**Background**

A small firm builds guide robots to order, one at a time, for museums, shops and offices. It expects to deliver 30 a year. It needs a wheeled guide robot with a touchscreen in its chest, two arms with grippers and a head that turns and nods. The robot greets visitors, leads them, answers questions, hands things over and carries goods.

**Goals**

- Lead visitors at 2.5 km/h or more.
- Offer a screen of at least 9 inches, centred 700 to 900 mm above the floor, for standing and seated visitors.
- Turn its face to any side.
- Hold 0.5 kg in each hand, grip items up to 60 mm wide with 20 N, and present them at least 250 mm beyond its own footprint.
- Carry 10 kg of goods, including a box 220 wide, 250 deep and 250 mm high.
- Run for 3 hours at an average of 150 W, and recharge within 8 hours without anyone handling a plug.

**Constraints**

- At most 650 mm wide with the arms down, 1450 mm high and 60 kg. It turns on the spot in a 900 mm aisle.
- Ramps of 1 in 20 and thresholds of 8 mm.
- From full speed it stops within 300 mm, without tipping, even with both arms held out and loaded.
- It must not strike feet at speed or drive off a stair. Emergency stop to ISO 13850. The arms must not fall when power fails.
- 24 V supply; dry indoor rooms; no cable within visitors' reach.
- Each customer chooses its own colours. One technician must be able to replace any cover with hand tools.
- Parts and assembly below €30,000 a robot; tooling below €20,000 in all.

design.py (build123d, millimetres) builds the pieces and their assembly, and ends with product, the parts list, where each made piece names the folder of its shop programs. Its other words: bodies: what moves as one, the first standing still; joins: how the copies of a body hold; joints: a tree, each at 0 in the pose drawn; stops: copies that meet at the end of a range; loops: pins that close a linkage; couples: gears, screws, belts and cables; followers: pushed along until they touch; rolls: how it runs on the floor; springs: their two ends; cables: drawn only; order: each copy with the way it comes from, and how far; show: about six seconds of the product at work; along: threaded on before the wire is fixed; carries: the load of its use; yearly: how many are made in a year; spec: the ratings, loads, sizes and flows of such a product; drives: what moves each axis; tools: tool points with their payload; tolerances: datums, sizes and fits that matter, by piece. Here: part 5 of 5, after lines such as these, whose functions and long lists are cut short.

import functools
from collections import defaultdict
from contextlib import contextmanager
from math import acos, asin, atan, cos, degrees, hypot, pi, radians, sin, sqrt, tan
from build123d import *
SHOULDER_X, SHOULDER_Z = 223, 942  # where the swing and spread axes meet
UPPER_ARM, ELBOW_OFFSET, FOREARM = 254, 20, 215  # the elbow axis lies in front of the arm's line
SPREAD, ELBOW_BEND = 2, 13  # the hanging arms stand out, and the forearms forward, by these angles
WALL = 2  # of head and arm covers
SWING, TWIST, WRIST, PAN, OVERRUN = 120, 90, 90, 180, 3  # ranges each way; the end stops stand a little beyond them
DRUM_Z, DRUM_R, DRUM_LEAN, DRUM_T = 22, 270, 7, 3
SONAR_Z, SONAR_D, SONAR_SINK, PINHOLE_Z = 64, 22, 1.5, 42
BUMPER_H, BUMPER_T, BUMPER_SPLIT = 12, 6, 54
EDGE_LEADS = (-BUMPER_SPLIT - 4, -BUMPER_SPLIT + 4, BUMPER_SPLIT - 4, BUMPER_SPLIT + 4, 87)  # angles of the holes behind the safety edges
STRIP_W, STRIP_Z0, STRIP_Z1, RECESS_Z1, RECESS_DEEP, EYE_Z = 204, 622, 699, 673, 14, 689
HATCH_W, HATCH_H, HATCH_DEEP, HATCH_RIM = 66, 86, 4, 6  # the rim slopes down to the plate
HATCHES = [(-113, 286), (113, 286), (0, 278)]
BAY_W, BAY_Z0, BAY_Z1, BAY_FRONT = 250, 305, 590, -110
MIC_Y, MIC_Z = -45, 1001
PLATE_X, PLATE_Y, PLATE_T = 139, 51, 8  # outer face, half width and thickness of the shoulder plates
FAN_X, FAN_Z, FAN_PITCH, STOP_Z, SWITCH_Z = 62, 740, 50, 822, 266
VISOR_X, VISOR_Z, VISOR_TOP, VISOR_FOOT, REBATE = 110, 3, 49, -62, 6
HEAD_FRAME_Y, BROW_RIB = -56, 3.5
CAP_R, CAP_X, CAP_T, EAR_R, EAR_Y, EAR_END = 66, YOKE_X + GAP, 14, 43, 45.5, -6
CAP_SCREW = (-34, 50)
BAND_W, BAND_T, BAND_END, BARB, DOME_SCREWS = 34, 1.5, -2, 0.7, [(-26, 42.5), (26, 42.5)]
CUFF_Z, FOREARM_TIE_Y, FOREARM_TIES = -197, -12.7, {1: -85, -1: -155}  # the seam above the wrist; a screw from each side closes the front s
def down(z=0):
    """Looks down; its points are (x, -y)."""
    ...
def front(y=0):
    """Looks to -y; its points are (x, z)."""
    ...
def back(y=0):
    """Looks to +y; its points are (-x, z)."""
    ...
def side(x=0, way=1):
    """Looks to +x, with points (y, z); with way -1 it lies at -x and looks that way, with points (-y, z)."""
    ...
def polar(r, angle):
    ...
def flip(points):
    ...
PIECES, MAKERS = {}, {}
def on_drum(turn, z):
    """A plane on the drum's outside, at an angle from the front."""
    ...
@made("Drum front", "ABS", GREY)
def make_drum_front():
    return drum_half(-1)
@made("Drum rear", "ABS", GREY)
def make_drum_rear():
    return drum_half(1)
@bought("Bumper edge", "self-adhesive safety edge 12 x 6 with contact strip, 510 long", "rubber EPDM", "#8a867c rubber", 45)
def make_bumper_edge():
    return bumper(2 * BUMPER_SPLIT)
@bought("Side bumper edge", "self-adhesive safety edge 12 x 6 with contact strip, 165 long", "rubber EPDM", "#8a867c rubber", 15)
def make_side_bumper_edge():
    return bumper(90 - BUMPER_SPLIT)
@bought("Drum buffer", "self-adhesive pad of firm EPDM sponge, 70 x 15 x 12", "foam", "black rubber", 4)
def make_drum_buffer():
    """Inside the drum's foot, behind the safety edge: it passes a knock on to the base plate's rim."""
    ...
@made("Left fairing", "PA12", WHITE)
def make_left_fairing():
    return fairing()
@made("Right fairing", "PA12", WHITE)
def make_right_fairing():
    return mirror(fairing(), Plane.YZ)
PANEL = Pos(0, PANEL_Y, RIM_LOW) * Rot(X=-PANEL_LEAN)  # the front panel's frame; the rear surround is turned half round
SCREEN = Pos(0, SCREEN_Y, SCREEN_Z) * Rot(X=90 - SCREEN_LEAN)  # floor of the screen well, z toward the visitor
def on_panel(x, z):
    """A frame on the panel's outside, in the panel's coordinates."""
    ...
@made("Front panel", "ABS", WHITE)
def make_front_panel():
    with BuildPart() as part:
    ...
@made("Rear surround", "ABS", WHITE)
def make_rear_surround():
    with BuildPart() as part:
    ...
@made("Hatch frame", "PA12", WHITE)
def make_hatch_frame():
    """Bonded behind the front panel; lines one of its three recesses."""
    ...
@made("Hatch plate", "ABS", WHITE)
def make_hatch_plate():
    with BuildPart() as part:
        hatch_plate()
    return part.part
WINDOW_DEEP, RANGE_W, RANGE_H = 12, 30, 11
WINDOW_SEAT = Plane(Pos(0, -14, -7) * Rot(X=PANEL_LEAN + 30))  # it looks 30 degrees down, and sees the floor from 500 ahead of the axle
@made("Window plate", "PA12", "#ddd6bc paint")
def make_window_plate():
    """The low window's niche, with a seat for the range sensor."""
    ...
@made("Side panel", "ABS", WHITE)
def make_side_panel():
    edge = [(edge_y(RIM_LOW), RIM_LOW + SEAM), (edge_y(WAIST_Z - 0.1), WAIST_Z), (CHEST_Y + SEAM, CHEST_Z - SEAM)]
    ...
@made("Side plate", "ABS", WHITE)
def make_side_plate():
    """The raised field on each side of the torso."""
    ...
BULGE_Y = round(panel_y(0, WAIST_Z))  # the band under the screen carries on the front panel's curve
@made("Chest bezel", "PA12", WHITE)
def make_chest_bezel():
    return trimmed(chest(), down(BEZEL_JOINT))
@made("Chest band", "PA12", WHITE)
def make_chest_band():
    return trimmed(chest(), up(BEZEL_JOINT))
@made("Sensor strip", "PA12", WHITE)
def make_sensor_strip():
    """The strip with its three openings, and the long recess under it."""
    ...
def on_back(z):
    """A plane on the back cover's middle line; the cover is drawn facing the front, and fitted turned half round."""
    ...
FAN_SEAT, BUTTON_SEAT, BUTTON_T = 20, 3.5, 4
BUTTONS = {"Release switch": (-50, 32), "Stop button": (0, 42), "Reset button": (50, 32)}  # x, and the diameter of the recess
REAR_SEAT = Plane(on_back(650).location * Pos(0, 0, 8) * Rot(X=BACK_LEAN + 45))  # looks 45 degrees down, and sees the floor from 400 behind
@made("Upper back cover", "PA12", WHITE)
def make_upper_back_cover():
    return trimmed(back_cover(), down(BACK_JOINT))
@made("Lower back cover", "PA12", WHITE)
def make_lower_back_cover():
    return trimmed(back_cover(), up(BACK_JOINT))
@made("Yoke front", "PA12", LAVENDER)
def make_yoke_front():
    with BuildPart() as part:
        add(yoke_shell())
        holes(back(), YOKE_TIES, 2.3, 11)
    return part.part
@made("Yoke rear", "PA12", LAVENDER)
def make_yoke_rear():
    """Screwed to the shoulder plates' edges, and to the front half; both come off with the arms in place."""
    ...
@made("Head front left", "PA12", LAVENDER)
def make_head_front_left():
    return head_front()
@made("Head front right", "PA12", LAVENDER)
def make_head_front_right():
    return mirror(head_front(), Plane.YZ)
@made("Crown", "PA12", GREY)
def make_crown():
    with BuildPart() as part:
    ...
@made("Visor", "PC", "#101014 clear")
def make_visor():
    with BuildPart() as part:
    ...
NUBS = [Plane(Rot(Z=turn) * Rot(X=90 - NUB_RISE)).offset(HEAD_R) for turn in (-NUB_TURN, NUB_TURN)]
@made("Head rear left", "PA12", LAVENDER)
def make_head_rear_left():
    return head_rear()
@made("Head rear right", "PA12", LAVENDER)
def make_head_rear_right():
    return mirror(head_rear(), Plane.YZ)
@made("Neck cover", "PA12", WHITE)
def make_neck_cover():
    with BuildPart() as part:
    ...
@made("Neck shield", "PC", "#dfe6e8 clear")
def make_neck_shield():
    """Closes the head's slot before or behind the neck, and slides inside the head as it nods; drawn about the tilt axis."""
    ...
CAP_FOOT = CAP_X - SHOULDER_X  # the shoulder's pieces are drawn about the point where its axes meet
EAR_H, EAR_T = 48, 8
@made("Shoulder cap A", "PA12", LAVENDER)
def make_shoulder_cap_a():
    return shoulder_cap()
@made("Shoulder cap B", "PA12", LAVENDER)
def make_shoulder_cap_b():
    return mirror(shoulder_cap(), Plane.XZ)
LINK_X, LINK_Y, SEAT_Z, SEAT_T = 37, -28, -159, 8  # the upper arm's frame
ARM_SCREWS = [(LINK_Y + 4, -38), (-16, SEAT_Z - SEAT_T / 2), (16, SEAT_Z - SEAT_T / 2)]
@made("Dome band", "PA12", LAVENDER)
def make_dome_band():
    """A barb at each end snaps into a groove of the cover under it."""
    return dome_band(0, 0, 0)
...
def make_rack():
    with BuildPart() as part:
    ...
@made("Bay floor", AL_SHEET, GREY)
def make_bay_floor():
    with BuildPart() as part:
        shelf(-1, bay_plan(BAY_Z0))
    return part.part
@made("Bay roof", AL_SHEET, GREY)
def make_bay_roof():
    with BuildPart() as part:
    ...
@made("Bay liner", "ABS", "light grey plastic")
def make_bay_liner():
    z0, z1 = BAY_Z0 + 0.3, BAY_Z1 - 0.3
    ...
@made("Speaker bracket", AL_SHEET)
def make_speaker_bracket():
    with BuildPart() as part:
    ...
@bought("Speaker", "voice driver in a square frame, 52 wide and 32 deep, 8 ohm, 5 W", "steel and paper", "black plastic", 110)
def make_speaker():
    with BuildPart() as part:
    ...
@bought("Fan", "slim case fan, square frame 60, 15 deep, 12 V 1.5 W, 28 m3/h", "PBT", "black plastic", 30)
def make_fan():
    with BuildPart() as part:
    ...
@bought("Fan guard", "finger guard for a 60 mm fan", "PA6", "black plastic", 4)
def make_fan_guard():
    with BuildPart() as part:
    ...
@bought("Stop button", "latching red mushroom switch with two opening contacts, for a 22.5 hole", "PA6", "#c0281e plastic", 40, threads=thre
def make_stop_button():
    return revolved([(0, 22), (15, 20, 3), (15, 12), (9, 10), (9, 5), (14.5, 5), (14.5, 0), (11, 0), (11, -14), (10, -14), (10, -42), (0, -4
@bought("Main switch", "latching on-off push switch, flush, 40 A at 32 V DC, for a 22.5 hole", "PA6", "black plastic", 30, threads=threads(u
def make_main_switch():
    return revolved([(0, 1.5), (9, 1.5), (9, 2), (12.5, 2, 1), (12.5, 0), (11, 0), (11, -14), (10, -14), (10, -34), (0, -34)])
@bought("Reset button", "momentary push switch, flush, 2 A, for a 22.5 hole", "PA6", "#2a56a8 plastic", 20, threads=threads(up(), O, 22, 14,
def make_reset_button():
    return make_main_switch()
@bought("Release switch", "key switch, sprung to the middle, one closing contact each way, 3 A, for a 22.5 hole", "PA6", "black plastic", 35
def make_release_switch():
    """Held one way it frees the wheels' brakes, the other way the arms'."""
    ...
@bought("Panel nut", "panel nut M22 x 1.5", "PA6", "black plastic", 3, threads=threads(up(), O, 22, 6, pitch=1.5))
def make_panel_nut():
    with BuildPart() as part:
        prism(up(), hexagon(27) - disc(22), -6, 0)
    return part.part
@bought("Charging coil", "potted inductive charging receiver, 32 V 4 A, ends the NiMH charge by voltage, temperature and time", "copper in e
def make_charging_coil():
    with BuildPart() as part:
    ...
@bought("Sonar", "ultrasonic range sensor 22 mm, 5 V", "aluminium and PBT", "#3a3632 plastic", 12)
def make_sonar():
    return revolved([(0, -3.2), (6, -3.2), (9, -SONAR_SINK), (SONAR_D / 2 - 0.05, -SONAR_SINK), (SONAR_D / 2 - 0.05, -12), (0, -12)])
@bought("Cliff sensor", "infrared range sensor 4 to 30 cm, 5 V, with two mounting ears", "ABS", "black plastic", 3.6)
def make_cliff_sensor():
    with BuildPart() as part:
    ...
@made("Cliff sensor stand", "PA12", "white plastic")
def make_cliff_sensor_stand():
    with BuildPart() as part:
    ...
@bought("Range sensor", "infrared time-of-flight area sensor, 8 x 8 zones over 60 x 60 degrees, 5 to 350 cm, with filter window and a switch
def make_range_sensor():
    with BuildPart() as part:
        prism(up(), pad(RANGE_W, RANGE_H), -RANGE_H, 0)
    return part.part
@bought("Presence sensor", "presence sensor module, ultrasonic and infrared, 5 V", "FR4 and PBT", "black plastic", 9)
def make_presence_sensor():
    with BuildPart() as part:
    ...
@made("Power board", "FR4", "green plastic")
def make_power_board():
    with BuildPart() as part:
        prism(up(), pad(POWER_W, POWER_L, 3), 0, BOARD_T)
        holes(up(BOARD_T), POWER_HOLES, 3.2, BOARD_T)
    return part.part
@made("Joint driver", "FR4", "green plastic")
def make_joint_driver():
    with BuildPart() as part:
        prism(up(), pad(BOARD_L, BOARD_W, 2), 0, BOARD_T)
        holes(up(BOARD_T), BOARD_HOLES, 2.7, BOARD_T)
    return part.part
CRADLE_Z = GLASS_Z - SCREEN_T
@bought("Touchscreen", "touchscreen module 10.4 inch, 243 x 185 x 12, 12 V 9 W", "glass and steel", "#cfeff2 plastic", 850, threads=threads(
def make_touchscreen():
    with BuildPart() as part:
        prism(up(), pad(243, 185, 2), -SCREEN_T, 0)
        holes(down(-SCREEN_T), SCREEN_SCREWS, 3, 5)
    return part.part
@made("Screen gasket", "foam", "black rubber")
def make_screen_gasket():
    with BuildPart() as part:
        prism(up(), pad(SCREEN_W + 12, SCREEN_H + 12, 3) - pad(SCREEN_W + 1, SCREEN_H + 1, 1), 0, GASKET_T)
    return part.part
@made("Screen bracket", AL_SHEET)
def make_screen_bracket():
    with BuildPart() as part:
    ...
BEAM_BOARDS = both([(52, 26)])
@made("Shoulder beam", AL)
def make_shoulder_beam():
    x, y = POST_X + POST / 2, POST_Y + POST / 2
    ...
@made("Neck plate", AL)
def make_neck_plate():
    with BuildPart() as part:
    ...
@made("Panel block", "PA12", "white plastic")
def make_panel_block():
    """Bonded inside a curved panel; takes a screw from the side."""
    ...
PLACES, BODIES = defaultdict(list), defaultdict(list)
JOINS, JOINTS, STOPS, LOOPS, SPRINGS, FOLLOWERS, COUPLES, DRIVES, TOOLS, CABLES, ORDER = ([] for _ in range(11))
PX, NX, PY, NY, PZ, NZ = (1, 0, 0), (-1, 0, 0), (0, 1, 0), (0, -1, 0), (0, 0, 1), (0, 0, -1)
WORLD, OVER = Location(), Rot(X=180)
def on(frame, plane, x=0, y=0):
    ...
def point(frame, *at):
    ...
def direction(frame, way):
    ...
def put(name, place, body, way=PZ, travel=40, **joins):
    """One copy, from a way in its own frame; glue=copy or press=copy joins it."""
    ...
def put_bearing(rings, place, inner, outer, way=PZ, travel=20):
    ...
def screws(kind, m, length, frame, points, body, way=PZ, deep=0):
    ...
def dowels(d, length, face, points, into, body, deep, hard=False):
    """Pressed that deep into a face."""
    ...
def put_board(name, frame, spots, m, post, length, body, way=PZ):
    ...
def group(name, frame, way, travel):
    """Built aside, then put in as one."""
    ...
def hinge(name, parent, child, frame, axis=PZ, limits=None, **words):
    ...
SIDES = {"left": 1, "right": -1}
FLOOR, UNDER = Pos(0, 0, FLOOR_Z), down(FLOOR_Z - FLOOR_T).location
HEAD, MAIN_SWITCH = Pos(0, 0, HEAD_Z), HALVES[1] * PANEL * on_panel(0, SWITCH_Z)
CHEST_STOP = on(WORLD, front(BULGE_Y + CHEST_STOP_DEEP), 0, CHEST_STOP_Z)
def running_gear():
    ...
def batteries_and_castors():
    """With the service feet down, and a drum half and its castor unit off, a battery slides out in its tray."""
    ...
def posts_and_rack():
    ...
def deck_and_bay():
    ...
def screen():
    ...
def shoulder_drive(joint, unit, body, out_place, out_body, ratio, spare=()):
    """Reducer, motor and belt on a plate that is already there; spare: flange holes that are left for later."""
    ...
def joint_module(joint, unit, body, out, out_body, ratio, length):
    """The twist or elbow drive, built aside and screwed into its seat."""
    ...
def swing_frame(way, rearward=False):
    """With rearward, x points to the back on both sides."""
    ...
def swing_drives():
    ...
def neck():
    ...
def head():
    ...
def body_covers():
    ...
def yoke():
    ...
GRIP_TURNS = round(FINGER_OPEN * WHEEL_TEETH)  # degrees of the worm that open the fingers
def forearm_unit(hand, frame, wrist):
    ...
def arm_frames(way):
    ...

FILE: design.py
def arm_unit(hand, way):
    """From the spread drive to the fingers."""
    shoulder, upper, elbow, fore, wrist = arm_frames(way)
    top, middle, low = f"{hand} upper arm", f"{hand} elbow", f"{hand} forearm"
    link, seat, rear = on(upper, front(LINK_Y)), upper * Pos(0, 0, SEAT_Z - SEAT_T), on(upper, back(REAR_Y))
    put("Upper arm link", link, top)
    shoulder_drive(f"{hand} spread", link, top, on(shoulder, front(LINK_Y)), f"{hand} shoulder", 100 * way)
    with group(f"{hand} twist seat", upper, NZ, 40):
        dowels(3, 12, seat * Pos(0, 0, SEAT_T), SEAT_DOWELS, put("Twist seat", seat, top), top, 6)
    screws("Cap", 4, 16, seat * OVER, flip(SEAT_LINK), top)
    with group(f"{hand} rear plate", upper, [(0, 0, 7), (0, 30, 0)], 0):
        plate = put("Upper arm rear plate", rear, top)
        _, outer = put_bearing(PIN_BEARING, rear * Pos(0, 0, 1), f"{hand} shoulder", top)
        JOINS.append([outer, plate, "glue"])
        put_board("Joint driver", rear * Pos(0, ARM_BOARD_Z) * Rot(Y=180), BOARD_HOLES, 2.5, BOARD_POST, 10, top)
    screws("Cap", 3, 14, seat * OVER, flip(SEAT_REAR), top)
    twist = upper * Pos(0, 0, TWIST_Z) * OVER
    joint_module(f"{hand} twist", twist, top, twist, middle, -100, 14)
    with group(f"{hand} elbow bracket", elbow, NZ, 40):
        dowels(3, 10, elbow * Pos(0, ELBOW_OFFSET, BRACKET_Z), [(0, TWIST_PIN_R)], put("Elbow bracket", elbow, middle), middle, 6.5, hard=True)
    screws("Cap", 3, 10, on(elbow, down(BRACKET_Z - BRACKET_T), 0, -ELBOW_OFFSET), BRACKET_SCREWS, middle)
    housing, cap = joint_module(f"{hand} elbow", on(elbow, side(FORK_X)), middle, on(fore, side(FORK_X)), low, 100, 12)
    put("Knuckle front", elbow, middle, NY, 45, clamp=housing)
    put("Knuckle rear", elbow, middle, PY, 45, clamp=housing)
    screws("Tapping", 2.9, 13, on(elbow, back(4)), [(-x, z) for x, z in KNUCKLE_SCREWS], middle)
    with group(low, fore, PX, 80):
        forearm_unit(hand, fore, wrist)
    screws("Cap", 3, 8, on(fore, side(FORK_X + FORK_T)), BRACKET_SCREWS, low)
    cheek = on(fore, side(-FORK_X - FORK_T))
    with group(f"{hand} support cheek", fore, NX, 20):
        plate = put("Support cheek", cheek, low)
        JOINS.append([put_bearing(EAR_BEARING, cheek, middle, low)[1], plate, "glue"])
    screws("Sunk", 3, 10, cheek * OVER, flip(FORK_SCREWS), low)
    covers = []
    for letter, out in zip("AB", (1, -1)):
        put(f"Forearm cover {letter}", fore, low, (out, 0, 0), 55)
        for x, y, z in FOREARM_SCREWS:
            screws("Cap", 3, 8, on(fore, side(x + 3, out)), [(out * y, z)], low)
        covers.append(put(f"Upper arm cover {letter}", upper, top, (out, 0, 0), 55))
        screws("Cap", 3, 8, on(upper, side(LINK_X + 3, out)), [(out * y, z) for y, z in ARM_SCREWS], top)
    for out, z in FOREARM_TIES.items():
        screws("Tapping", 2.2, 9.5, on(fore, side(3, out)), [(out * FOREARM_TIE_Y, z)], low, deep=40)
    screws("Tapping", 2.9, 9.5, on(upper, side(3, -1)), DOME_SCREWS, top, deep=30)
    band = put("Dome band", upper, top, PZ, 65)
    JOINS.extend([band, cover, "snap"] for cover in covers)
    hinge(f"{hand} twist", top, middle, twist, PZ, (-TWIST, TWIST))
    hinge(f"{hand} elbow", middle, low, elbow, NX, (-50 - ELBOW_BEND, 110 - ELBOW_BEND))  # set forward, the elbow folds less far back than forward


def arm(hand, way):
    shoulder, body = arm_frames(way)[0], f"{hand} shoulder"
    block = swing_frame(way, True) * Pos(0, 0, OUTPUT_Z - PILOT)
    ears = [on(shoulder, Plane((0, y * EAR_Y, 0), (way, 0, 0), (0, y, 0))) for y in (-1, 1)]
    hinge(f"{hand} swing", "base", body, shoulder, NX, (-SWING, SWING))
    hinge(f"{hand} spread", body, f"{hand} upper arm", shoulder, (0, -way, 0), (-SPREAD, 90 - SPREAD))
    with group(f"{hand} shoulder block", block, PZ, 40):
        held = put("Shoulder block", block, body)
        dowels(SWING_PIN_D, 20, block * OVER, [(-SWING_PIN_R, 0)], held, body, 10, hard=True)
        for face in ears:
            dowels(4, 14, face, EAR_DOWELS, held, body, 8)
    screws("Cap", 3, 12, block * Pos(0, 0, BLOCK_T - 3.5), OUTPUT_SCREWS, body)
    put("Drive ear", ears[0], body)
    screws("Button", 5, 16, ears[0] * Pos(0, 0, EAR_T), EAR_BOLTS, body)
    with group(f"{hand} arm", WORLD, PY, 110):
        arm_unit(hand, way)
    screws("Cap", 3, 12, ears[0] * Pos(0, 0, EAR_T), OUTPUT_SCREWS, body)
    with group(f"{hand} support ear", WORLD, PY, 20):
        pin = put("Support pin", on(shoulder, front(REAR_Y)), body, press=put("Support ear", ears[1], body))
        put("Cable sleeve", on(shoulder, front(REAR_Y)), body, glue=pin)
    screws("Button", 5, 16, ears[1] * Pos(0, 0, EAR_T), EAR_BOLTS, body)
    caps = shoulder * Rot(Z=90 - 90 * way)
    for letter, y in zip("AB", (-1, 1)):
        put(f"Shoulder cap {letter}", caps, body, (0, y, 0), 70)
        screws("Cap", 3, 8, on(caps, down(-EAR_H / 2 - 4)), [(CAP_SCREW[0], -y * CAP_SCREW[1])], body, deep=20)


WHEELS = running_gear()
posts_and_rack()
WHEELS += batteries_and_castors()
BAY_FLOOR = deck_and_bay()
swing_drives()
screen()
neck()
body_covers()
head()
for hand_name, hand_way in SIDES.items():
    arm(hand_name, hand_way)
yoke()


# ================================================================ cables
# Rails
#   24 V, 30 A   two NiMH packs in series, each fused. The coil charges them through a diode and a 7.5 A fuse ahead of the main switch: off, the robot charges and is dead
#   24 V, 30 A   drives: two 40 A stop relays in series; then 15 A to the wheel driver, and 10 A to each side's three joint drivers (XT30 plugs, 15 A).
#                The second channel switches the precharge resistor across its relay, for half a second at most, so either channel alone cuts the drives
#   24 V, 3 A    brakes: from the packs through two small relays in series, one in each stop channel. No motor lies on this rail, so none can hold a brake open as it runs out.
#                It reaches the joint drivers along the bus, and the wheel driver, where it is also the torque enable, in a cable of its own
#   24 V, 7.5 A  converter, not cut by a stop: 12 V 8 A for computer, vision unit, screen, amplifier and fans; 5 V 4 A for sensors, cameras and face board
#   24 V, 2 A    control, not cut by a stop: supervisors, relay coils, and along the bus each joint driver's 3.3 V 0.5 A for its controller and encoders
#   24 V, 3 A    from the packs to the release switch, which frees the wheels' or the arms' brakes even when the robot is off
# Loads
#   wheels            wheel driver, 12 A peak a channel; motor, brake and encoder in one cable
#   a joint driver    measures each channel's current and cuts it off at 2 A, the rating of its plugs; the controller limits it to 1.7 A at a shoulder, 1.6 A at twist and elbow,
#                     0.3 A at a gripper, and stops an arm whose current departs from what its weight asks; a side draws 9 A with every axis at its peak
#   swing, pan, tilt  the two joint drivers on the beam; tilt through the neck shaft
#   spread, twist, elbow   the joint driver in the upper arm; each brake's leads share the motor's plug, each encoder has a plug of its own
#   wrist, gripper    the joint driver in the forearm, whose brake output is spare
#   stop buttons      chest and back in series, each with one contact in each channel's coils; drives and brakes lose their rails, and all ten brakes close; only the reset button closes the relays again
#   safety edges      a chain on each half of the drum, ending in 8k2. Each channel's supervisor reads both chains, the computer's heartbeat and all four contacts, and drops its relays on
#                     a pressed edge, a cut lead or a welded contact. While one chain stays pressed, they allow two seconds of creeping away from it
#   range sensors     watch the robot's whole width, and the floor of both wheel tracks, from 600 ahead of the axle and from 400 behind it. Their field outputs go to the supervisors:
#                     a foot or a drop in the field stops the robot if it runs that way at over 0.1 m/s; up to that speed the edges' 4 mm of travel are enough.
#                     A stop from 3 km/h takes 230 with its delay, 265 with the bay loaded, and the drum's nose is 276 from the axle
#   stair sensors     look at the floor 26 outside each wheel's track, for an edge that the robot runs along or turns toward
#   sonars, stair, range and presence sensors, fans, screen   the computer's inputs and 12 V outputs
#   cameras, head microphones, face lights   face board, then the head cable to the vision unit; yoke microphones and speakers: amplifier
# Through the joints run loose fine-stranded wires in braided sleeves, free between the ties on each side; every bore passes their plugs.
# Cables are tied to posts, links and spacers every 150 mm, behind each plug and at both ends of each loop; the ties aren't drawn
BLACK, RED, SIGNAL = "black rubber", "#b02018 rubber", "grey rubber"


def cable(d, *stops, finish=BLACK):
    """Runs from corner to corner, bent to 3.3 diameters. A stop is a point, or (body, frame) for the points that follow."""
    corners, (body, frame) = [], ("base", WORLD)
    for stop in stops:
        if isinstance(stop[0], str):
            body, frame = stop
        else:
            corners.append((body, Vector(point(frame, *stop))))
    legs = [b - a for (_, a), (_, b) in zip(corners, corners[1:])]
    through = [(*corners[0], legs[0])]
    for (body, at), a, b in zip(corners[1:], legs, legs[1:]):
        lead = min(3.3 * d * tan(radians(a.get_angle(b)) / 2), (at - through[-1][1]).length, b.length)
        through += [(body, at - a.normalized() * lead, a), (body, at + b.normalized() * lead, b)]
    through.append((*corners[-1], legs[-1]))
    through = [now for now, before in zip(through, [None, *through]) if not before or (now[1] - before[1]).length > 0.5]
    CABLES.append({"d": d, "finish": finish, "through": [[body, point(WORLD, *at), direction(WORLD, way)] for body, at, way in through]})


def plug(name, z, dx=0):
    """From a socket of the power board straight up to that height."""
    x, y = POWER_AT[0] + POWER_PLUGS[name][0] + dx, POWER_AT[1] + POWER_PLUGS[name][1]
    return (x, y, RACK_Z + POWER_POST + BOARD_T + 4), (x, y, z)


def socket(board, at, out, lift=0):
    """From a joint driver's socket straight out over its edge; board is the frame of its underside."""
    way = Vector(at[0], 0) if abs(at[0]) == BOARD_L / 2 else Vector(0, at[1])
    mouth = Vector(*at, BOARD_T + PLUG_H)
    return point(board, *mouth), point(board, *(mouth + way.normalized() * out + Vector(0, 0, lift)))


def riser(x, y=-122):
    """Up in front of the bay: power on the left, signals on the right."""
    return (x, y, 290), (x, y, 640), (x, -40, 690)


def supply_cables():
    inner, coil = CELL_Y - CELL_W / 2, BRIDGE_Y + 34
    for dx, way, z, colour in ((-3.6, -1, 165, BLACK), (3.6, 1, 150, RED)):
        foot, (x, y, top) = plug("battery", 244, dx)
        cable(4, foot, (x, y, top), (x, 8, top), (x, 8, z), (x, way * inner, z), finish=colour)
        foot, (x, y, top) = plug("switch", 262, dx)
        cable(4, foot, (x, y, top), (x, 100, top), point(MAIN_SWITCH, 4 * -way, 0, -66 - 2 * way), point(MAIN_SWITCH, 4 * -way, 0, -34), finish=RED)
    cable(4, (-100, inner, 165), (-100, -inner, 165), finish=RED)
    cable(4, *plug("charger", 250), (30, 143, 250), (30, 143, 140), (30, coil, 140))
    cable(2, (-20, inner + CELL_W, 150), (-20, coil, 150))  # thermistors
    cable(2, (-60, -inner, 172), (-60, 0, 172), (-130, 20, 172), (-130, 130, 172), (-30, 190, 150), (-30, coil, 150))
    cable(4, *plug("converter", 256), (-14, 0, 256), (-14, 0, 222))
    cable(5, *plug("wheels", 252), (-18, 60, 252), (-18, 60, 228))
    cable(3, *plug("wheel stop", 258), (-46, 66, 258), (-46, 66, 228))
    cable(3, *plug("computer", 264), (8, -56, 264), (8, -56, 246), finish=SIGNAL)
    cable(4, (-60, 12, 222), (-60, 12, 264), (-60, -40, 264), (-60, -40, 246))
    cable(4, (-30, 24, 222), (-30, 24, 242), (50, 60, 242), (50, 60, 224))
    cable(4, (-20, -40, 246), (-20, -40, 274), (80, 60, 274), (80, 60, 224), finish=SIGNAL)
    cable(3, (-84, -40, 246), (-84, -40, 268), (-84, 60, 268), (-84, 60, 228), finish=SIGNAL)
    for x, y, hole in ((74, 84, (64, 14)), (-60, 100, (36, 14))):  # wheel motors, with a bow for the rocker's travel
        cable(5, (-30, y, 228), (-30, y, y + 168), (*hole, y + 168), (*hole, 180), (x, -12, 168), ("rocker", WORLD), (x, 0, AXLE_Z + 25))


def sensor_cables():
    for way in (1, -1):
        face = -130 if way < 0 else -14  # of the computer
        cable(2.5, point(on_drum(90 + 90 * way, SONAR_Z).location, 0, SONAR_D / 2, -9), (0, way * 251, 96), (-30, way * 249, 112), (-60, way * 240, 124), (-60, way * 143, 124), (-60, way * 143, 238), (-60, face, 238))
        for k, place in enumerate(at for at in CLIFFS if at.position.Y * way > 0):
            seat, to = on(FLOOR * place, CLIFF_SEAT), -76 + 6 * k
            x, y, z = point(seat, 0, 0, 14)
            cable(2, point(seat, 0, 0, 8), (x, y, z), (x, y, 201), (0.55 * x, way * 156, 201), (to, way * 143, 201), (to, way * 143, 234), (to, face, 234))
    lead = lambda turn, rise: [point(on_drum(turn, DRUM_Z + BUMPER_H / 2).location, 0, *at) for at in ((0, 0), (0, -9), (rise, -9))]
    for turn, end in ((0, "front"), (180, "rear")):
        for a, b in zip(EDGE_LEADS[::2], EDGE_LEADS[1::2]):
            cable(2, *lead(turn + a, 40), *lead(turn + b, 40)[::-1])  # over the cliff sensor's beam
        way, (foot, (x, y, top)) = 1 - turn / 90, plug(f"{end} edges", 238)
        cable(2, foot, (x, y, top), (x, -143, top), (x, -143, 208), (way * 150, -165, 208), (way * 205, -118, 208), (way * 230, -way * 14, 208), *lead(turn + EDGE_LEADS[-1], 45)[::-1])
    window, rear = on(PANEL * on_panel(*HATCHES[2]) * Pos(0, 0, -HATCH_DEEP - WALL), WINDOW_SEAT), on(HALVES[1], REAR_SEAT)
    cable(2, point(window, 0, 0, -RANGE_H), point(window, 0, 0, -30), (0, -150, 236), (0, -130, 236))
    cable(2, (-70, -120, 246), (-70, -120, 268), *riser(-110, -130), point(rear, 0, 0, -60), point(rear, 0, 0, -RANGE_H))
    foot, (x, y, top) = plug("front edges", 250, 2)  # the range sensors' field outputs
    cable(1.5, foot, (x, y, top), (x, -150, top), point(window, 8, 0, -30), point(window, 8, 0, -RANGE_H))
    cable(1.5, *plug("rear edges", 278, 2), *riser(95, -134), point(rear, 2, 0, -60), point(rear, 2, 0, -RANGE_H))
    cable(2, (-80, -112, 246), (-80, -112, 270), (-96, -128, 300), (-96, -128, 672), (0, -150, EYE_Z), (0, BULGE_Y + 14, EYE_Z))


BEAM_FRAMES = [Pos(*at, BEAM_Z + BEAM_T + BOARD_POST) for at in BEAM_BOARDS]
TRUNK = ((4, SUPPLY_PLUGS, 1.7), (3, BUS_PLUGS, -2.1))  # an arm's supply and bus: diameter, sockets, and place beside each other


def torso_cables():
    for (hand, way), board in zip(SIDES.items(), BEAM_FRAMES):
        inner, outer = way < 0, 1 + way
        cable(5, *plug(hand, 266), *riser(111 + 7 * way), (way * 31, 70, 770), *socket(board, SUPPLY_PLUGS[inner], 19)[::-1])
        cable(3, *plug(f"{hand} bus", 256), *riser(111 + 7 * way, -130), (way * 22, 58, 770), (way * 22, 62, 815), *socket(board, BUS_PLUGS[inner], 12)[::-1], finish=SIGNAL)
        x, z = way * (PLATE_X + MOTOR_FACE + 10), SHOULDER_Z - SHOULDER_C
        cable(3, *socket(board, MOTOR_PLUGS[outer], 12), (way * 70, -11, z), (way * 90, 46, z), (x, 46, z), (x, 22.5, z))
        cable(2, *socket(board, ENCODER_PLUGS[outer], 8), (way * 96, 44, z - 14), (way * 147, 44, z - 6), (way * 147, 17, z))
    for k, (name, (x, _)) in enumerate(BUTTONS.items()):
        button = on(HALVES[1], on_back(STOP_Z).offset(-BUTTON_SEAT), x)
        cable(3, *plug("buttons" if x else "stop", 268 + 4 * k), *riser(107 - 4 * k, -134), (-x, 10, 760), point(button, 0, 0, -62), point(button, 0, 0, -34 if x else -42))
    cable(3, *plug("stop", 284), (20, -124, 284), (20, -124, 620), point(CHEST_STOP, 0, 0, -56), point(CHEST_STOP, 0, 0, -42))
    cable(4, (-98, -100, 246), (-98, -100, 264), *riser(-98)[:2], (-98, -80, 690), point(SCREEN, -60, -20, CRADLE_Z - 30), point(SCREEN, -60, -20, CRADLE_Z))
    cable(3, (-90, -84, 246), (-90, -84, 264), *riser(-104)[:2], (-100, -60, 680), (-60, 10, 605), (-31, 10, 605))
    for way in (1, -1):
        fan = on(HALVES[1], on_back(FAN_Z).offset(-FAN_SEAT - 15), -way * FAN_X)
        for apart, colour in ((-1.5, RED), (1.5, BLACK)):
            x = way * 20 + apart
            cable(1.5, (x, -17, 604), (x, -40, 604), (way * SPEAKER_X + 3 * apart, -60, 632), (way * SPEAKER_X + 3 * apart, BAY_FRONT + 30, 632), finish=colour)
            cable(1.5, (x, 37, 604), (x, 70, 604), point(fan, -apart, -55, 7), point(fan, -apart, -30, 7), finish=colour)
        cable(2, (way * 10, 10, 612), (way * 10, 10, 650), (way * 15, 57, 780), (way * 15, 57, 880), *([(-38, 30, 915), (-36, -38, 920)] if way < 0 else []), (0, way * 45, 955), (0, way * 45, MIC_Z - 17))


def neck_coil(lift, x, y):
    """A full turn under the neck, which winds and unwinds as the head pans; then up the shaft's bore at (x, y)."""
    turn = [(*polar(27, 45 - 45 * k), 872 + lift + 2.6 * k) for k in range(9)]
    return *turn, (22, -3, 902 + lift), (8 + x, y - 11, 916 + lift), (x, y, 940), (x, y, 950), ("neck", HEAD), (x, y, -115)


def head_cables():
    left, right = BEAM_FRAMES
    foot = NECK_PLATE_Z - 72
    cable(3, *socket(right, MOTOR_PLUGS[2], 12), (-PAN_C, -6, 880), (-PAN_C, -6, foot))
    cable(2, *socket(right, ENCODER_PLUGS[2], 8), (-12, 17, 868), (-PAN_C, 6, 876), (-PAN_C, 6, foot))
    cable(3, *socket(left, MOTOR_PLUGS[0], 12), (14, -11, 868), (-4, 10, 870), (-4, 29, 874), *neck_coil(5, 4, 4), (0, 20, -85), (-62, 30, -TILT_C), (-66, 0, -TILT_C), (-50, 0, -TILT_C))
    cable(2, *socket(left, ENCODER_PLUGS[0], 8), (2, 26, 878), *neck_coil(8, 5, -2), (4, 22, -88), (-58, 24, -TILT_C + 6), (-60, 0, -TILT_C + 6), (-50, 0, -TILT_C + 6))
    board = HEAD_FRAME_Y - FACE_POST + 4
    cable(6, (36, 100, 224), (36, 100, 284), (-116, -60, 284), (-116, -124, 284), *riser(-116, -124)[1:], (-6, 28, 780), (-6, 28, 868), *neck_coil(0, -3, -3),
          (-6, -21, -80), (-6, -21, -30), ("head", HEAD), (0, -30, 26), (0, board, 26), finish=SIGNAL)
    for (x, y), (u, v) in zip(CAMERAS, CAMERA_PLUGS):
        lens_y, z = y - CAMERA_HEAD / 2, FACE_Z + v
        cable(1.5, ("head", HEAD), (x, lens_y, VISOR_Z + 6.5), (x, lens_y, z), (x - 4 * x / abs(x), HEAD_FRAME_Y - 7, z), (u, HEAD_FRAME_Y - 7, z), (u, board, z))
    for nub, (u, v) in zip(NUBS[::-1], MIC_PLUGS):
        cable(1.5, ("head", HEAD), point(nub.location), point(nub.location, 0, 0, -30), (0.7 * u, 10, 42), (0.7 * u, -30, 30), (0.7 * u, HEAD_FRAME_Y - 4, 30), (u, board, FACE_Z + v))


def arm_cables(hand, way):
    shoulder, upper, elbow, fore, _ = arm_frames(way)
    top, middle, low, palm = (f"{hand} upper arm", upper), (f"{hand} elbow", elbow), (f"{hand} forearm", fore), (f"{hand} hand", fore)
    high, deep = on(WORLD, front(REAR_Y - BOARD_POST), 0, ARM_BOARD_Z), on(WORLD, front(FORE_WEB - FORE_T - BOARD_POST), 0, FORE_BOARD_Z)
    channel, gap = way * (CAP_FOOT + 8), -40

    def round_twist(y, z):
        """Down past the twist drive, and in a loop round its axis."""
        return (gap, y, -128), (gap, y, -176), middle, (-37, y + 18, z + 3), (-16, -9, z + 2), (13, 4, z + 1), (10, 38, z)

    for d, sockets, dz in TRUNK:
        cable(d, *socket(BEAM_FRAMES[way < 0], sockets[way > 0], 4 * d), (way * 64, 60, 892), (way * 50, 36, SHOULDER_Z - 14 + dz), (way * 80, 0, SHOULDER_Z + dz), (way * 110, 0, SHOULDER_Z + dz),
              (f"{hand} shoulder", shoulder), (channel - way * 22, -2, dz), (channel, -2, dz), (channel, 58.5, dz), (0, 58.5, dz), top, (0, 21, dz), *socket(high, sockets[1], 3 * d)[::-1])
    for sockets, y, k in ((SUPPLY_PLUGS, -7, 0), (BUS_PLUGS, -3, 1)):
        x, r = -44 - 3.2 * k, 30 - 3 * k
        cable(3, top, *socket(high, sockets[0], 12 + 4 * k), (-32 + 3.5 * k, 13, -30 + 4 * k), (-32 + 3.5 * k, 13, -96), *round_twist(y, 64 - 4 * k),
              (-17 - 3.5 * k, 32, 62 - 4 * k), (-17 - 3.5 * k, 22, 26), (x, 8, r), low, (x, -r, r / 2), (x, 10 - r, 4 - r), (x, 16 + 3 * k, -14 + 3 * k),
              (-43.4, 16 + 3.2 * k, -26), (-40.5, 15.5 + 3.2 * k, -34.6 + 1.4 * k), (-40.5, 30 + 3.4 * k, -44.4 + 1.6 * k), (-40.5, 30 + 3.4 * k, -68), *socket(deep, sockets[0], 14 + 4 * k)[::-1])
    spread, lead, brake, slot_end = -SHOULDER_C, END_Z + LEAD_Z, END_Z - 2.2, 2 - MODULE_L
    cable(3, top, *socket(high, MOTOR_PLUGS[1], 10), (-24, 12, -101), (-24, -10, -101), (-14, -10, spread - 17.6))
    cable(2, top, *socket(high, ENCODER_PLUGS[1], 6.6), (-40, 6, -84), (-20, -18, -96), (0, -36, -98), (0, -36, spread - 17))
    for d, z, y in ((3, lead, 0), (1.5, brake, 2)):
        cable(d, top, *socket(high, MOTOR_PLUGS[2], 10), (39, 14 + y, -101), (39, 0, TWIST_Z - z), (MODULE_D / 2 - 2, 0, TWIST_Z - z))
        cable(d, top, *socket(high, MOTOR_PLUGS[0], 12 + y), *round_twist(1 + 1.3 * y, 55 - y), (-14, 38, 54 - y), (FORK_X + lead, 25, 37), (FORK_X + z, 29, 22), (FORK_X + z, 37, 10), (FORK_X + z, 37, 0), (FORK_X + z, MODULE_D / 2 - 2, 0))
    cable(2, top, *socket(high, ENCODER_PLUGS[2], 6.6), (40, 12, -86), (30, 0, TWIST_Z - slot_end), (8, 0, TWIST_Z - slot_end))
    cable(2, top, *socket(high, ENCODER_PLUGS[0], 6.6), (gap, 18, -100), *round_twist(7, 50), (-25, 34, 49), (-25, 24, 20), (FORK_X + slot_end, 22, 18), (FORK_X + slot_end, 19, 0), (FORK_X + slot_end, 8, 0))
    x, y, end = WRIST_MOTOR[0], ELBOW_OFFSET + WRIST_MOTOR[1], FORE_FOOT + FORE_T + 60
    cable(3, low, *socket(deep, MOTOR_PLUGS[2], 12), (x + 8, y + 18, -149), (x, y + 22, end), (x, y + 9, end))
    cable(2, low, *socket(deep, ENCODER_PLUGS[2], 6.6), (40, y, end), (x + 9, y, end))
    end = PALM_Z + 50 - FOREARM  # the gripper's leads hang free along the wrist's axis
    cable(3, low, *socket(deep, MOTOR_PLUGS[0], 12), (-22, ELBOW_OFFSET, -149), (-22, ELBOW_OFFSET, -64), (0, ELBOW_OFFSET - 1.5, -64), palm, (0, ELBOW_OFFSET - 1.5, end))
    cable(2, low, *socket(deep, ENCODER_PLUGS[0], 6.6), (-39, 26, -100), (-18, ELBOW_OFFSET + 2, -70), (0, ELBOW_OFFSET + 2, -70), palm, (0, ELBOW_OFFSET + 2, end))


supply_cables()
sensor_cables()
torso_cables()
head_cables()
for hand_name, hand_way in SIDES.items():
    arm_cables(hand_name, hand_way)

def copies(name):
    return [place * MAKERS[name]() for place in PLACES[name]]


def tree(parent="base"):
    """The joints, each after the one that carries it."""
    return [joint for first in JOINTS if first["on"] == parent for joint in (first, *tree(first["moves"]))]


if __name__ == "__main__":
    assembly = Compound(children=[
        *copies("Base plate"),  # Base plate
        *copies("Rocker hanger"),  # Rocker hanger
        *copies("Rocker bush"),  # Rocker bush
        *copies("Sunk screw M4x12"),  # Sunk screw M4x12
        *copies("Wheel rocker"),  # Wheel rocker
        *copies("Cap screw M8x10"),  # Cap screw M8x10
        *copies("Shoulder screw 6x10"),  # Shoulder screw 6x10
        *copies("Wheel bracket"),  # Wheel bracket
        *copies("Cap screw M6x12"),  # Cap screw M6x12
        *copies("Bearing 6002 inner ring"),  # Bearing 6002 inner ring
        *copies("Bearing 6002 outer ring"),  # Bearing 6002 outer ring
        *copies("Outer spacer"),  # Outer spacer
        *copies("Inner spacer"),  # Inner spacer
        *copies("Bearing retainer"),  # Bearing retainer
        *copies("Sunk screw M4x10"),  # Sunk screw M4x10
        *copies("Axle"),  # Axle
        *copies("Key"),  # Key
        *copies("Wheel"),  # Wheel
        *copies("Tyre"),  # Tyre
        *copies("Axle washer"),  # Axle washer
        *copies("Cap screw M5x12"),  # Cap screw M5x12
        *copies("Wheel gearbox"),  # Wheel gearbox
        *copies("Wheel motor"),  # Wheel motor
        *copies("Wheel brake"),  # Wheel brake
        *copies("Wheel gearbox output"),  # Wheel gearbox output
        *copies("Cap screw M5x16"),  # Cap screw M5x16
        *copies("Sunk screw M6x20"),  # Sunk screw M6x20
        *copies("Wheel spring"),  # Wheel spring
        *copies("Spring seat"),  # Spring seat
        *copies("Cap screw M8x16"),  # Cap screw M8x16
        *copies("Lock nut M8"),  # Lock nut M8
        *copies("Cap screw M5x8"),  # Cap screw M5x8
        *copies("Service foot"),  # Service foot
        *copies("Thin nut M8"),  # Thin nut M8
        *copies("Cliff sensor stand"),  # Cliff sensor stand
        *copies("Cliff sensor"),  # Cliff sensor
        *copies("Tapping screw 2.9x9.5"),  # Tapping screw 2.9x9.5
        *copies("Tapping screw 2.9x13"),  # Tapping screw 2.9x13
        *copies("Drum bracket"),  # Drum bracket
        *copies("Clinch nut M4"),  # Clinch nut M4
        *copies("Cap screw M4x8"),  # Cap screw M4x8
        *copies("Post"),  # Post
        *copies("Deck pillar"),  # Deck pillar
        *copies("Cap screw M6x16"),  # Cap screw M6x16
        *copies("Rack"),  # Rack
        *copies("Clinch nut M3"),  # Clinch nut M3
        *copies("Button screw M4x8"),  # Button screw M4x8
        *copies("Computer"),  # Computer
        *copies("Cap screw M3x6"),  # Cap screw M3x6
        *copies("Vision unit"),  # Vision unit
        *copies("Wheel driver"),  # Wheel driver
        *copies("Converter"),  # Converter
        *copies("Spacer M3x6"),  # Spacer M3x6
        *copies("Power board"),  # Power board
        *copies("Cap screw M3x12"),  # Cap screw M3x12
        *copies("Battery tray"),  # Battery tray
        *copies("Battery"),  # Battery
        *copies("Battery strap"),  # Battery strap
        *copies("Castor bridge"),  # Castor bridge
        *copies("Castor axle"),  # Castor axle
        *copies("Omni wheel"),  # Omni wheel
        *copies("Omni wheel sleeve"),  # Omni wheel sleeve
        *copies("Button screw M6x16"),  # Button screw M6x16
        *copies("Charging coil"),  # Charging coil
        *copies("Cap screw M4x10"),  # Cap screw M4x10
        *copies("Deck"),  # Deck
        *copies("Button screw M6x12"),  # Button screw M6x12
        *copies("Bay floor"),  # Bay floor
        *copies("Bay liner"),  # Bay liner
        *copies("Bay roof"),  # Bay roof
        *copies("Amplifier"),  # Amplifier
        *copies("Speaker bracket"),  # Speaker bracket
        *copies("Speaker"),  # Speaker
        *copies("Shoulder beam"),  # Shoulder beam
        *copies("Dowel 4x14"),  # Dowel 4x14
        *copies("Spacer M2.5x4"),  # Spacer M2.5x4
        *copies("Joint driver"),  # Joint driver
        *copies("Cap screw M2.5x10"),  # Cap screw M2.5x10
        *copies("Shoulder plate"),  # Shoulder plate
        *copies("Reducer housing"),  # Reducer housing
        *copies("Reducer output"),  # Reducer output
        *copies("Reducer input"),  # Reducer input
        *copies("Cap screw M3x14"),  # Cap screw M3x14
        *copies("Reducer pulley"),  # Reducer pulley
        *copies("Cap screw M3x10"),  # Cap screw M3x10
        *copies("Spacer M4x20"),  # Spacer M4x20
        *copies("Motor plate"),  # Motor plate
        *copies("Shoulder motor"),  # Shoulder motor
        *copies("Shoulder brake"),  # Shoulder brake
        *copies("Shoulder encoder"),  # Shoulder encoder
        *copies("Shoulder motor shaft"),  # Shoulder motor shaft
        *copies("Sunk screw M3x8"),  # Sunk screw M3x8
        *copies("Shoulder pinion"),  # Shoulder pinion
        *copies("Set screw M3x5"),  # Set screw M3x5
        *copies("Shoulder belt"),  # Shoulder belt
        *copies("Cap screw M4x30"),  # Cap screw M4x30
        *copies("Swing stop"),  # Swing stop
        *copies("Cap screw M3x18"),  # Cap screw M3x18
        *copies("Guard collar"),  # Guard collar
        *copies("Guard tube"),  # Guard tube
        *copies("Cap screw M4x14"),  # Cap screw M4x14
        *copies("Screen bracket"),  # Screen bracket
        *copies("Touchscreen"),  # Touchscreen
        *copies("Screen gasket"),  # Screen gasket
        *copies("Neck housing"),  # Neck housing
        *copies("Bearing 6806 inner ring"),  # Bearing 6806 inner ring
        *copies("Bearing 6806 outer ring"),  # Bearing 6806 outer ring
        *copies("Neck spacer"),  # Neck spacer
        *copies("Neck sleeve"),  # Neck sleeve
        *copies("Neck plate"),  # Neck plate
        *copies("Neck shaft"),  # Neck shaft
        *copies("Dowel 3x10"),  # Dowel 3x10
        *copies("Pan pulley"),  # Pan pulley
        *copies("Set screw M4x6"),  # Set screw M4x6
        *copies("Stop pin 4x16"),  # Stop pin 4x16
        *copies("Neck nut"),  # Neck nut
        *copies("Head motor"),  # Head motor
        *copies("Head motor shaft"),  # Head motor shaft
        *copies("Button screw M3x10"),  # Button screw M3x10
        *copies("Head pinion"),  # Head pinion
        *copies("Pan belt"),  # Pan belt
        *copies("Pan lever"),  # Pan lever
        *copies("Shoulder screw 6x16"),  # Shoulder screw 6x16
        *copies("Thin nut M5"),  # Thin nut M5
        *copies("Cap screw M4x12"),  # Cap screw M4x12
        *copies("Tilt motor cheek"),  # Tilt motor cheek
        *copies("Tilt cheek"),  # Tilt cheek
        *copies("Cap screw M3x8"),  # Cap screw M3x8
        *copies("Button screw M3x8"),  # Button screw M3x8
        *copies("Bearing F688 inner ring"),  # Bearing F688 inner ring
        *copies("Bearing F688 outer ring"),  # Bearing F688 outer ring
        *copies("Tilt shaft"),  # Tilt shaft
        *copies("Tilt pulley"),  # Tilt pulley
        *copies("Tilt belt"),  # Tilt belt
        *copies("Shaft collar"),  # Shaft collar
        *copies("Set screw M4x4"),  # Set screw M4x4
        *copies("Tilt hub"),  # Tilt hub
        *copies("Set screw M4x8"),  # Set screw M4x8
        *copies("Neck cover"),  # Neck cover
        *copies("Sunk screw M3x6"),  # Sunk screw M3x6
        *copies("Side panel"),  # Side panel
        *copies("Button screw M4x10"),  # Button screw M4x10
        *copies("Left fairing"),  # Left fairing
        *copies("Cap screw M4x50"),  # Cap screw M4x50
        *copies("Side plate"),  # Side plate
        *copies("Button screw M4x12"),  # Button screw M4x12
        *copies("Right fairing"),  # Right fairing
        *copies("Drum front"),  # Drum front
        *copies("Sonar"),  # Sonar
        *copies("Bumper edge"),  # Bumper edge
        *copies("Side bumper edge"),  # Side bumper edge
        *copies("Drum buffer"),  # Drum buffer
        *copies("Drum rear"),  # Drum rear
        *copies("Front panel"),  # Front panel
        *copies("Panel block"),  # Panel block
        *copies("Hatch frame"),  # Hatch frame
        *copies("Hatch plate"),  # Hatch plate
        *copies("Tapping screw 2.2x9.5"),  # Tapping screw 2.2x9.5
        *copies("Window plate"),  # Window plate
        *copies("Range sensor"),  # Range sensor
        *copies("Rear surround"),  # Rear surround
        *copies("Main switch"),  # Main switch
        *copies("Panel nut"),  # Panel nut
        *copies("Chest band"),  # Chest band
        *copies("Sensor strip"),  # Sensor strip
        *copies("Presence sensor"),  # Presence sensor
        *copies("Chest bezel"),  # Chest bezel
        *copies("Lower back cover"),  # Lower back cover
        *copies("Upper back cover"),  # Upper back cover
        *copies("Fan"),  # Fan
        *copies("Fan guard"),  # Fan guard
        *copies("Tapping screw 3.5x25"),  # Tapping screw 3.5x25
        *copies("Release switch"),  # Release switch
        *copies("Stop button"),  # Stop button
        *copies("Reset button"),  # Reset button
        *copies("Head frame"),  # Head frame
        *copies("Snap bush 20"),  # Snap bush 20
        *copies("Camera bar"),  # Camera bar
        *copies("Camera"),  # Camera
        *copies("Set screw M3x4"),  # Set screw M3x4
        *copies("Spacer M3x30"),  # Spacer M3x30
        *copies("Face board"),  # Face board
        *copies("Cap screw M3x40"),  # Cap screw M3x40
        *copies("Neck shield"),  # Neck shield
        *copies("Head front left"),  # Head front left
        *copies("Head front right"),  # Head front right
        *copies("Face mask"),  # Face mask
        *copies("Eye"),  # Eye
        *copies("Visor"),  # Visor
        *copies("Crown"),  # Crown
        *copies("Head rear left"),  # Head rear left
        *copies("Head rear right"),  # Head rear right
        *copies("Microphone"),  # Microphone
        *copies("Shoulder block"),  # Shoulder block
        *copies("Stop pin 6x20"),  # Stop pin 6x20
        *copies("Drive ear"),  # Drive ear
        *copies("Button screw M5x16"),  # Button screw M5x16
        *copies("Upper arm link"),  # Upper arm link
        *copies("Twist seat"),  # Twist seat
        *copies("Dowel 3x12"),  # Dowel 3x12
        *copies("Cap screw M4x16"),  # Cap screw M4x16
        *copies("Upper arm rear plate"),  # Upper arm rear plate
        *copies("Bearing 6802 inner ring"),  # Bearing 6802 inner ring
        *copies("Bearing 6802 outer ring"),  # Bearing 6802 outer ring
        *copies("Gear housing"),  # Gear housing
        *copies("Bearing 25x41 inner ring"),  # Bearing 25x41 inner ring
        *copies("Bearing 25x41 outer ring"),  # Bearing 25x41 outer ring
        *copies("Bearing ring"),  # Bearing ring
        *copies("Output hub"),  # Output hub
        *copies("Hub nut"),  # Hub nut
        *copies("Flexspline"),  # Flexspline
        *copies("Circular spline"),  # Circular spline
        *copies("Motor housing"),  # Motor housing
        *copies("Bearing 686 inner ring"),  # Bearing 686 inner ring
        *copies("Bearing 686 outer ring"),  # Bearing 686 outer ring
        *copies("Stator"),  # Stator
        *copies("Rotor shaft"),  # Rotor shaft
        *copies("Rotor"),  # Rotor
        *copies("Wave generator"),  # Wave generator
        *copies("Set screw M2x4"),  # Set screw M2x4
        *copies("End cap"),  # End cap
        *copies("Wave washer"),  # Wave washer
        *copies("Joint brake"),  # Joint brake
        *copies("Joint brake disc"),  # Joint brake disc
        *copies("Cap screw M2.5x35"),  # Cap screw M2.5x35
        *copies("Encoder magnet"),  # Encoder magnet
        *copies("Joint encoder"),  # Joint encoder
        *copies("Elbow bracket"),  # Elbow bracket
        *copies("Stop pin 3x10"),  # Stop pin 3x10
        *copies("Knuckle front"),  # Knuckle front
        *copies("Knuckle rear"),  # Knuckle rear
        *copies("Forearm link"),  # Forearm link
        *copies("Snap bush 16"),  # Snap bush 16
        *copies("Forearm strut"),  # Forearm strut
        *copies("Wrist motor"),  # Wrist motor
        *copies("Wrist motor shaft"),  # Wrist motor shaft
        *copies("Cap screw M2x6"),  # Cap screw M2x6
        *copies("Wrist pinion"),  # Wrist pinion
        *copies("Spacer M3x20"),  # Spacer M3x20
        *copies("Wrist housing"),  # Wrist housing
        *copies("Stop pin 3x12"),  # Stop pin 3x12
        *copies("Bearing 6804 inner ring"),  # Bearing 6804 inner ring
        *copies("Bearing 6804 outer ring"),  # Bearing 6804 outer ring
        *copies("Wrist shaft"),  # Wrist shaft
        *copies("Wrist gear"),  # Wrist gear
        *copies("Stop pin 3x14"),  # Stop pin 3x14
        *copies("Palm"),  # Palm
        *copies("Gripper motor"),  # Gripper motor
        *copies("Gripper motor shaft"),  # Gripper motor shaft
        *copies("Worm"),  # Worm
        *copies("Set screw M3x3"),  # Set screw M3x3
        *copies("Worm bridge"),  # Worm bridge
        *copies("Worm bush"),  # Worm bush
        *copies("Finger root"),  # Finger root
        *copies("Worm wheel"),  # Worm wheel
        *copies("Drive pin"),  # Drive pin
        *copies("Finger bush"),  # Finger bush
        *copies("Finger"),  # Finger
        *copies("Link pin"),  # Link pin
        *copies("Finger pad"),  # Finger pad
        *copies("Finger link"),  # Finger link
        *copies("Finger pin"),  # Finger pin
        *copies("Pin clip"),  # Pin clip
        *copies("Link pivot"),  # Link pivot
        *copies("Pivot clip"),  # Pivot clip
        *copies("Hand cover"),  # Hand cover
        *copies("Cap screw M3x30"),  # Cap screw M3x30
        *copies("Fork bridge"),  # Fork bridge
        *copies("Button screw M4x14"),  # Button screw M4x14
        *copies("Drive cheek"),  # Drive cheek
        *copies("Sunk screw M3x10"),  # Sunk screw M3x10
        *copies("Support cheek"),  # Support cheek
        *copies("Bearing 6704 inner ring"),  # Bearing 6704 inner ring
        *copies("Bearing 6704 outer ring"),  # Bearing 6704 outer ring
        *copies("Forearm cover A"),  # Forearm cover A
        *copies("Upper arm cover A"),  # Upper arm cover A
        *copies("Forearm cover B"),  # Forearm cover B
        *copies("Upper arm cover B"),  # Upper arm cover B
        *copies("Dome band"),  # Dome band
        *copies("Support ear"),  # Support ear
        *copies("Support pin"),  # Support pin
        *copies("Cable sleeve"),  # Cable sleeve
        *copies("Shoulder cap A"),  # Shoulder cap A
        *copies("Shoulder cap B"),  # Shoulder cap B
        *copies("Yoke front"),  # Yoke front
        *copies("Yoke rear"),  # Yoke rear
    ])

# Pieces that two dowels join are screwed together first, then reamed as a pair and kept as one.
DOWELLED = [("Shoulder beam", "Shoulder plate"), ("Neck shaft", "Tilt cheek"), ("Neck shaft", "Tilt motor cheek"),
            ("Shoulder block", "Drive ear"), ("Shoulder block", "Support ear"), ("Twist seat", "Upper arm link"),
            ("Twist seat", "Upper arm rear plate"), ("Fork bridge", "Drive cheek"), ("Fork bridge", "Support cheek")]

product = {
    "name": "Guide robot with touchscreen torso",
    "yearly": 30,
    "pieces": {name: PIECES[name] for name in PLACES},
    "bodies": dict(BODIES),
    "joins": JOINS,
    "joints": tree(),
    "stops": STOPS,
    "loops": LOOPS,
    "springs": SPRINGS,
    "followers": FOLLOWERS,
    "couples": COUPLES,
    "drives": DRIVES,
    "tools": TOOLS,
    "rolls": {"along": list(NY), "wheels": WHEELS},
    "cables": CABLES,
    "order": ORDER,
    "tolerances": {"together": [list(pair) for pair in DOWELLED]},
    "carries": [{"on": [BAY_FLOOR], "newtons": 100}],
    "spec": {"size": [560, 550, 1300], "grams": 55000, "volts": 24, "watts": 150, "run_hours": 3,
             "work": [{"drive": "left grip", "by": "motor", "out": "left finger 1", "travel": FINGER_OPEN, "newtons": 20 * LINK_L, "rated": 270}]},  # 20 N at the pads
    "show": [
        {"move": {"roll": 400, "tilt": 20}, "seconds": 1.5},
        {"move": {"tilt": -10, "right swing": 45, "right spread": 30, "right elbow": 90, "right twist": 35, "right grip": GRIP_TURNS}, "seconds": 1.5},
        {"move": {"pan": 70, "tilt": 0, "right twist": -35, "right wrist": 80, "left spread": 70, "left swing": 25, "left twist": 60, "left elbow": 25, "left wrist": -80, "left grip": GRIP_TURNS}, "seconds": 1.5},
        {"move": {"pan": 0, "tilt": 25, "right swing": 30, "right spread": 0, "right twist": 0, "right elbow": 50, "right wrist": 0, "right grip": 0,
                  "left spread": 0, "left swing": 30, "left twist": 0, "left elbow": 50, "left wrist": 0, "left grip": 0}, "seconds": 1.5},
    ],
}
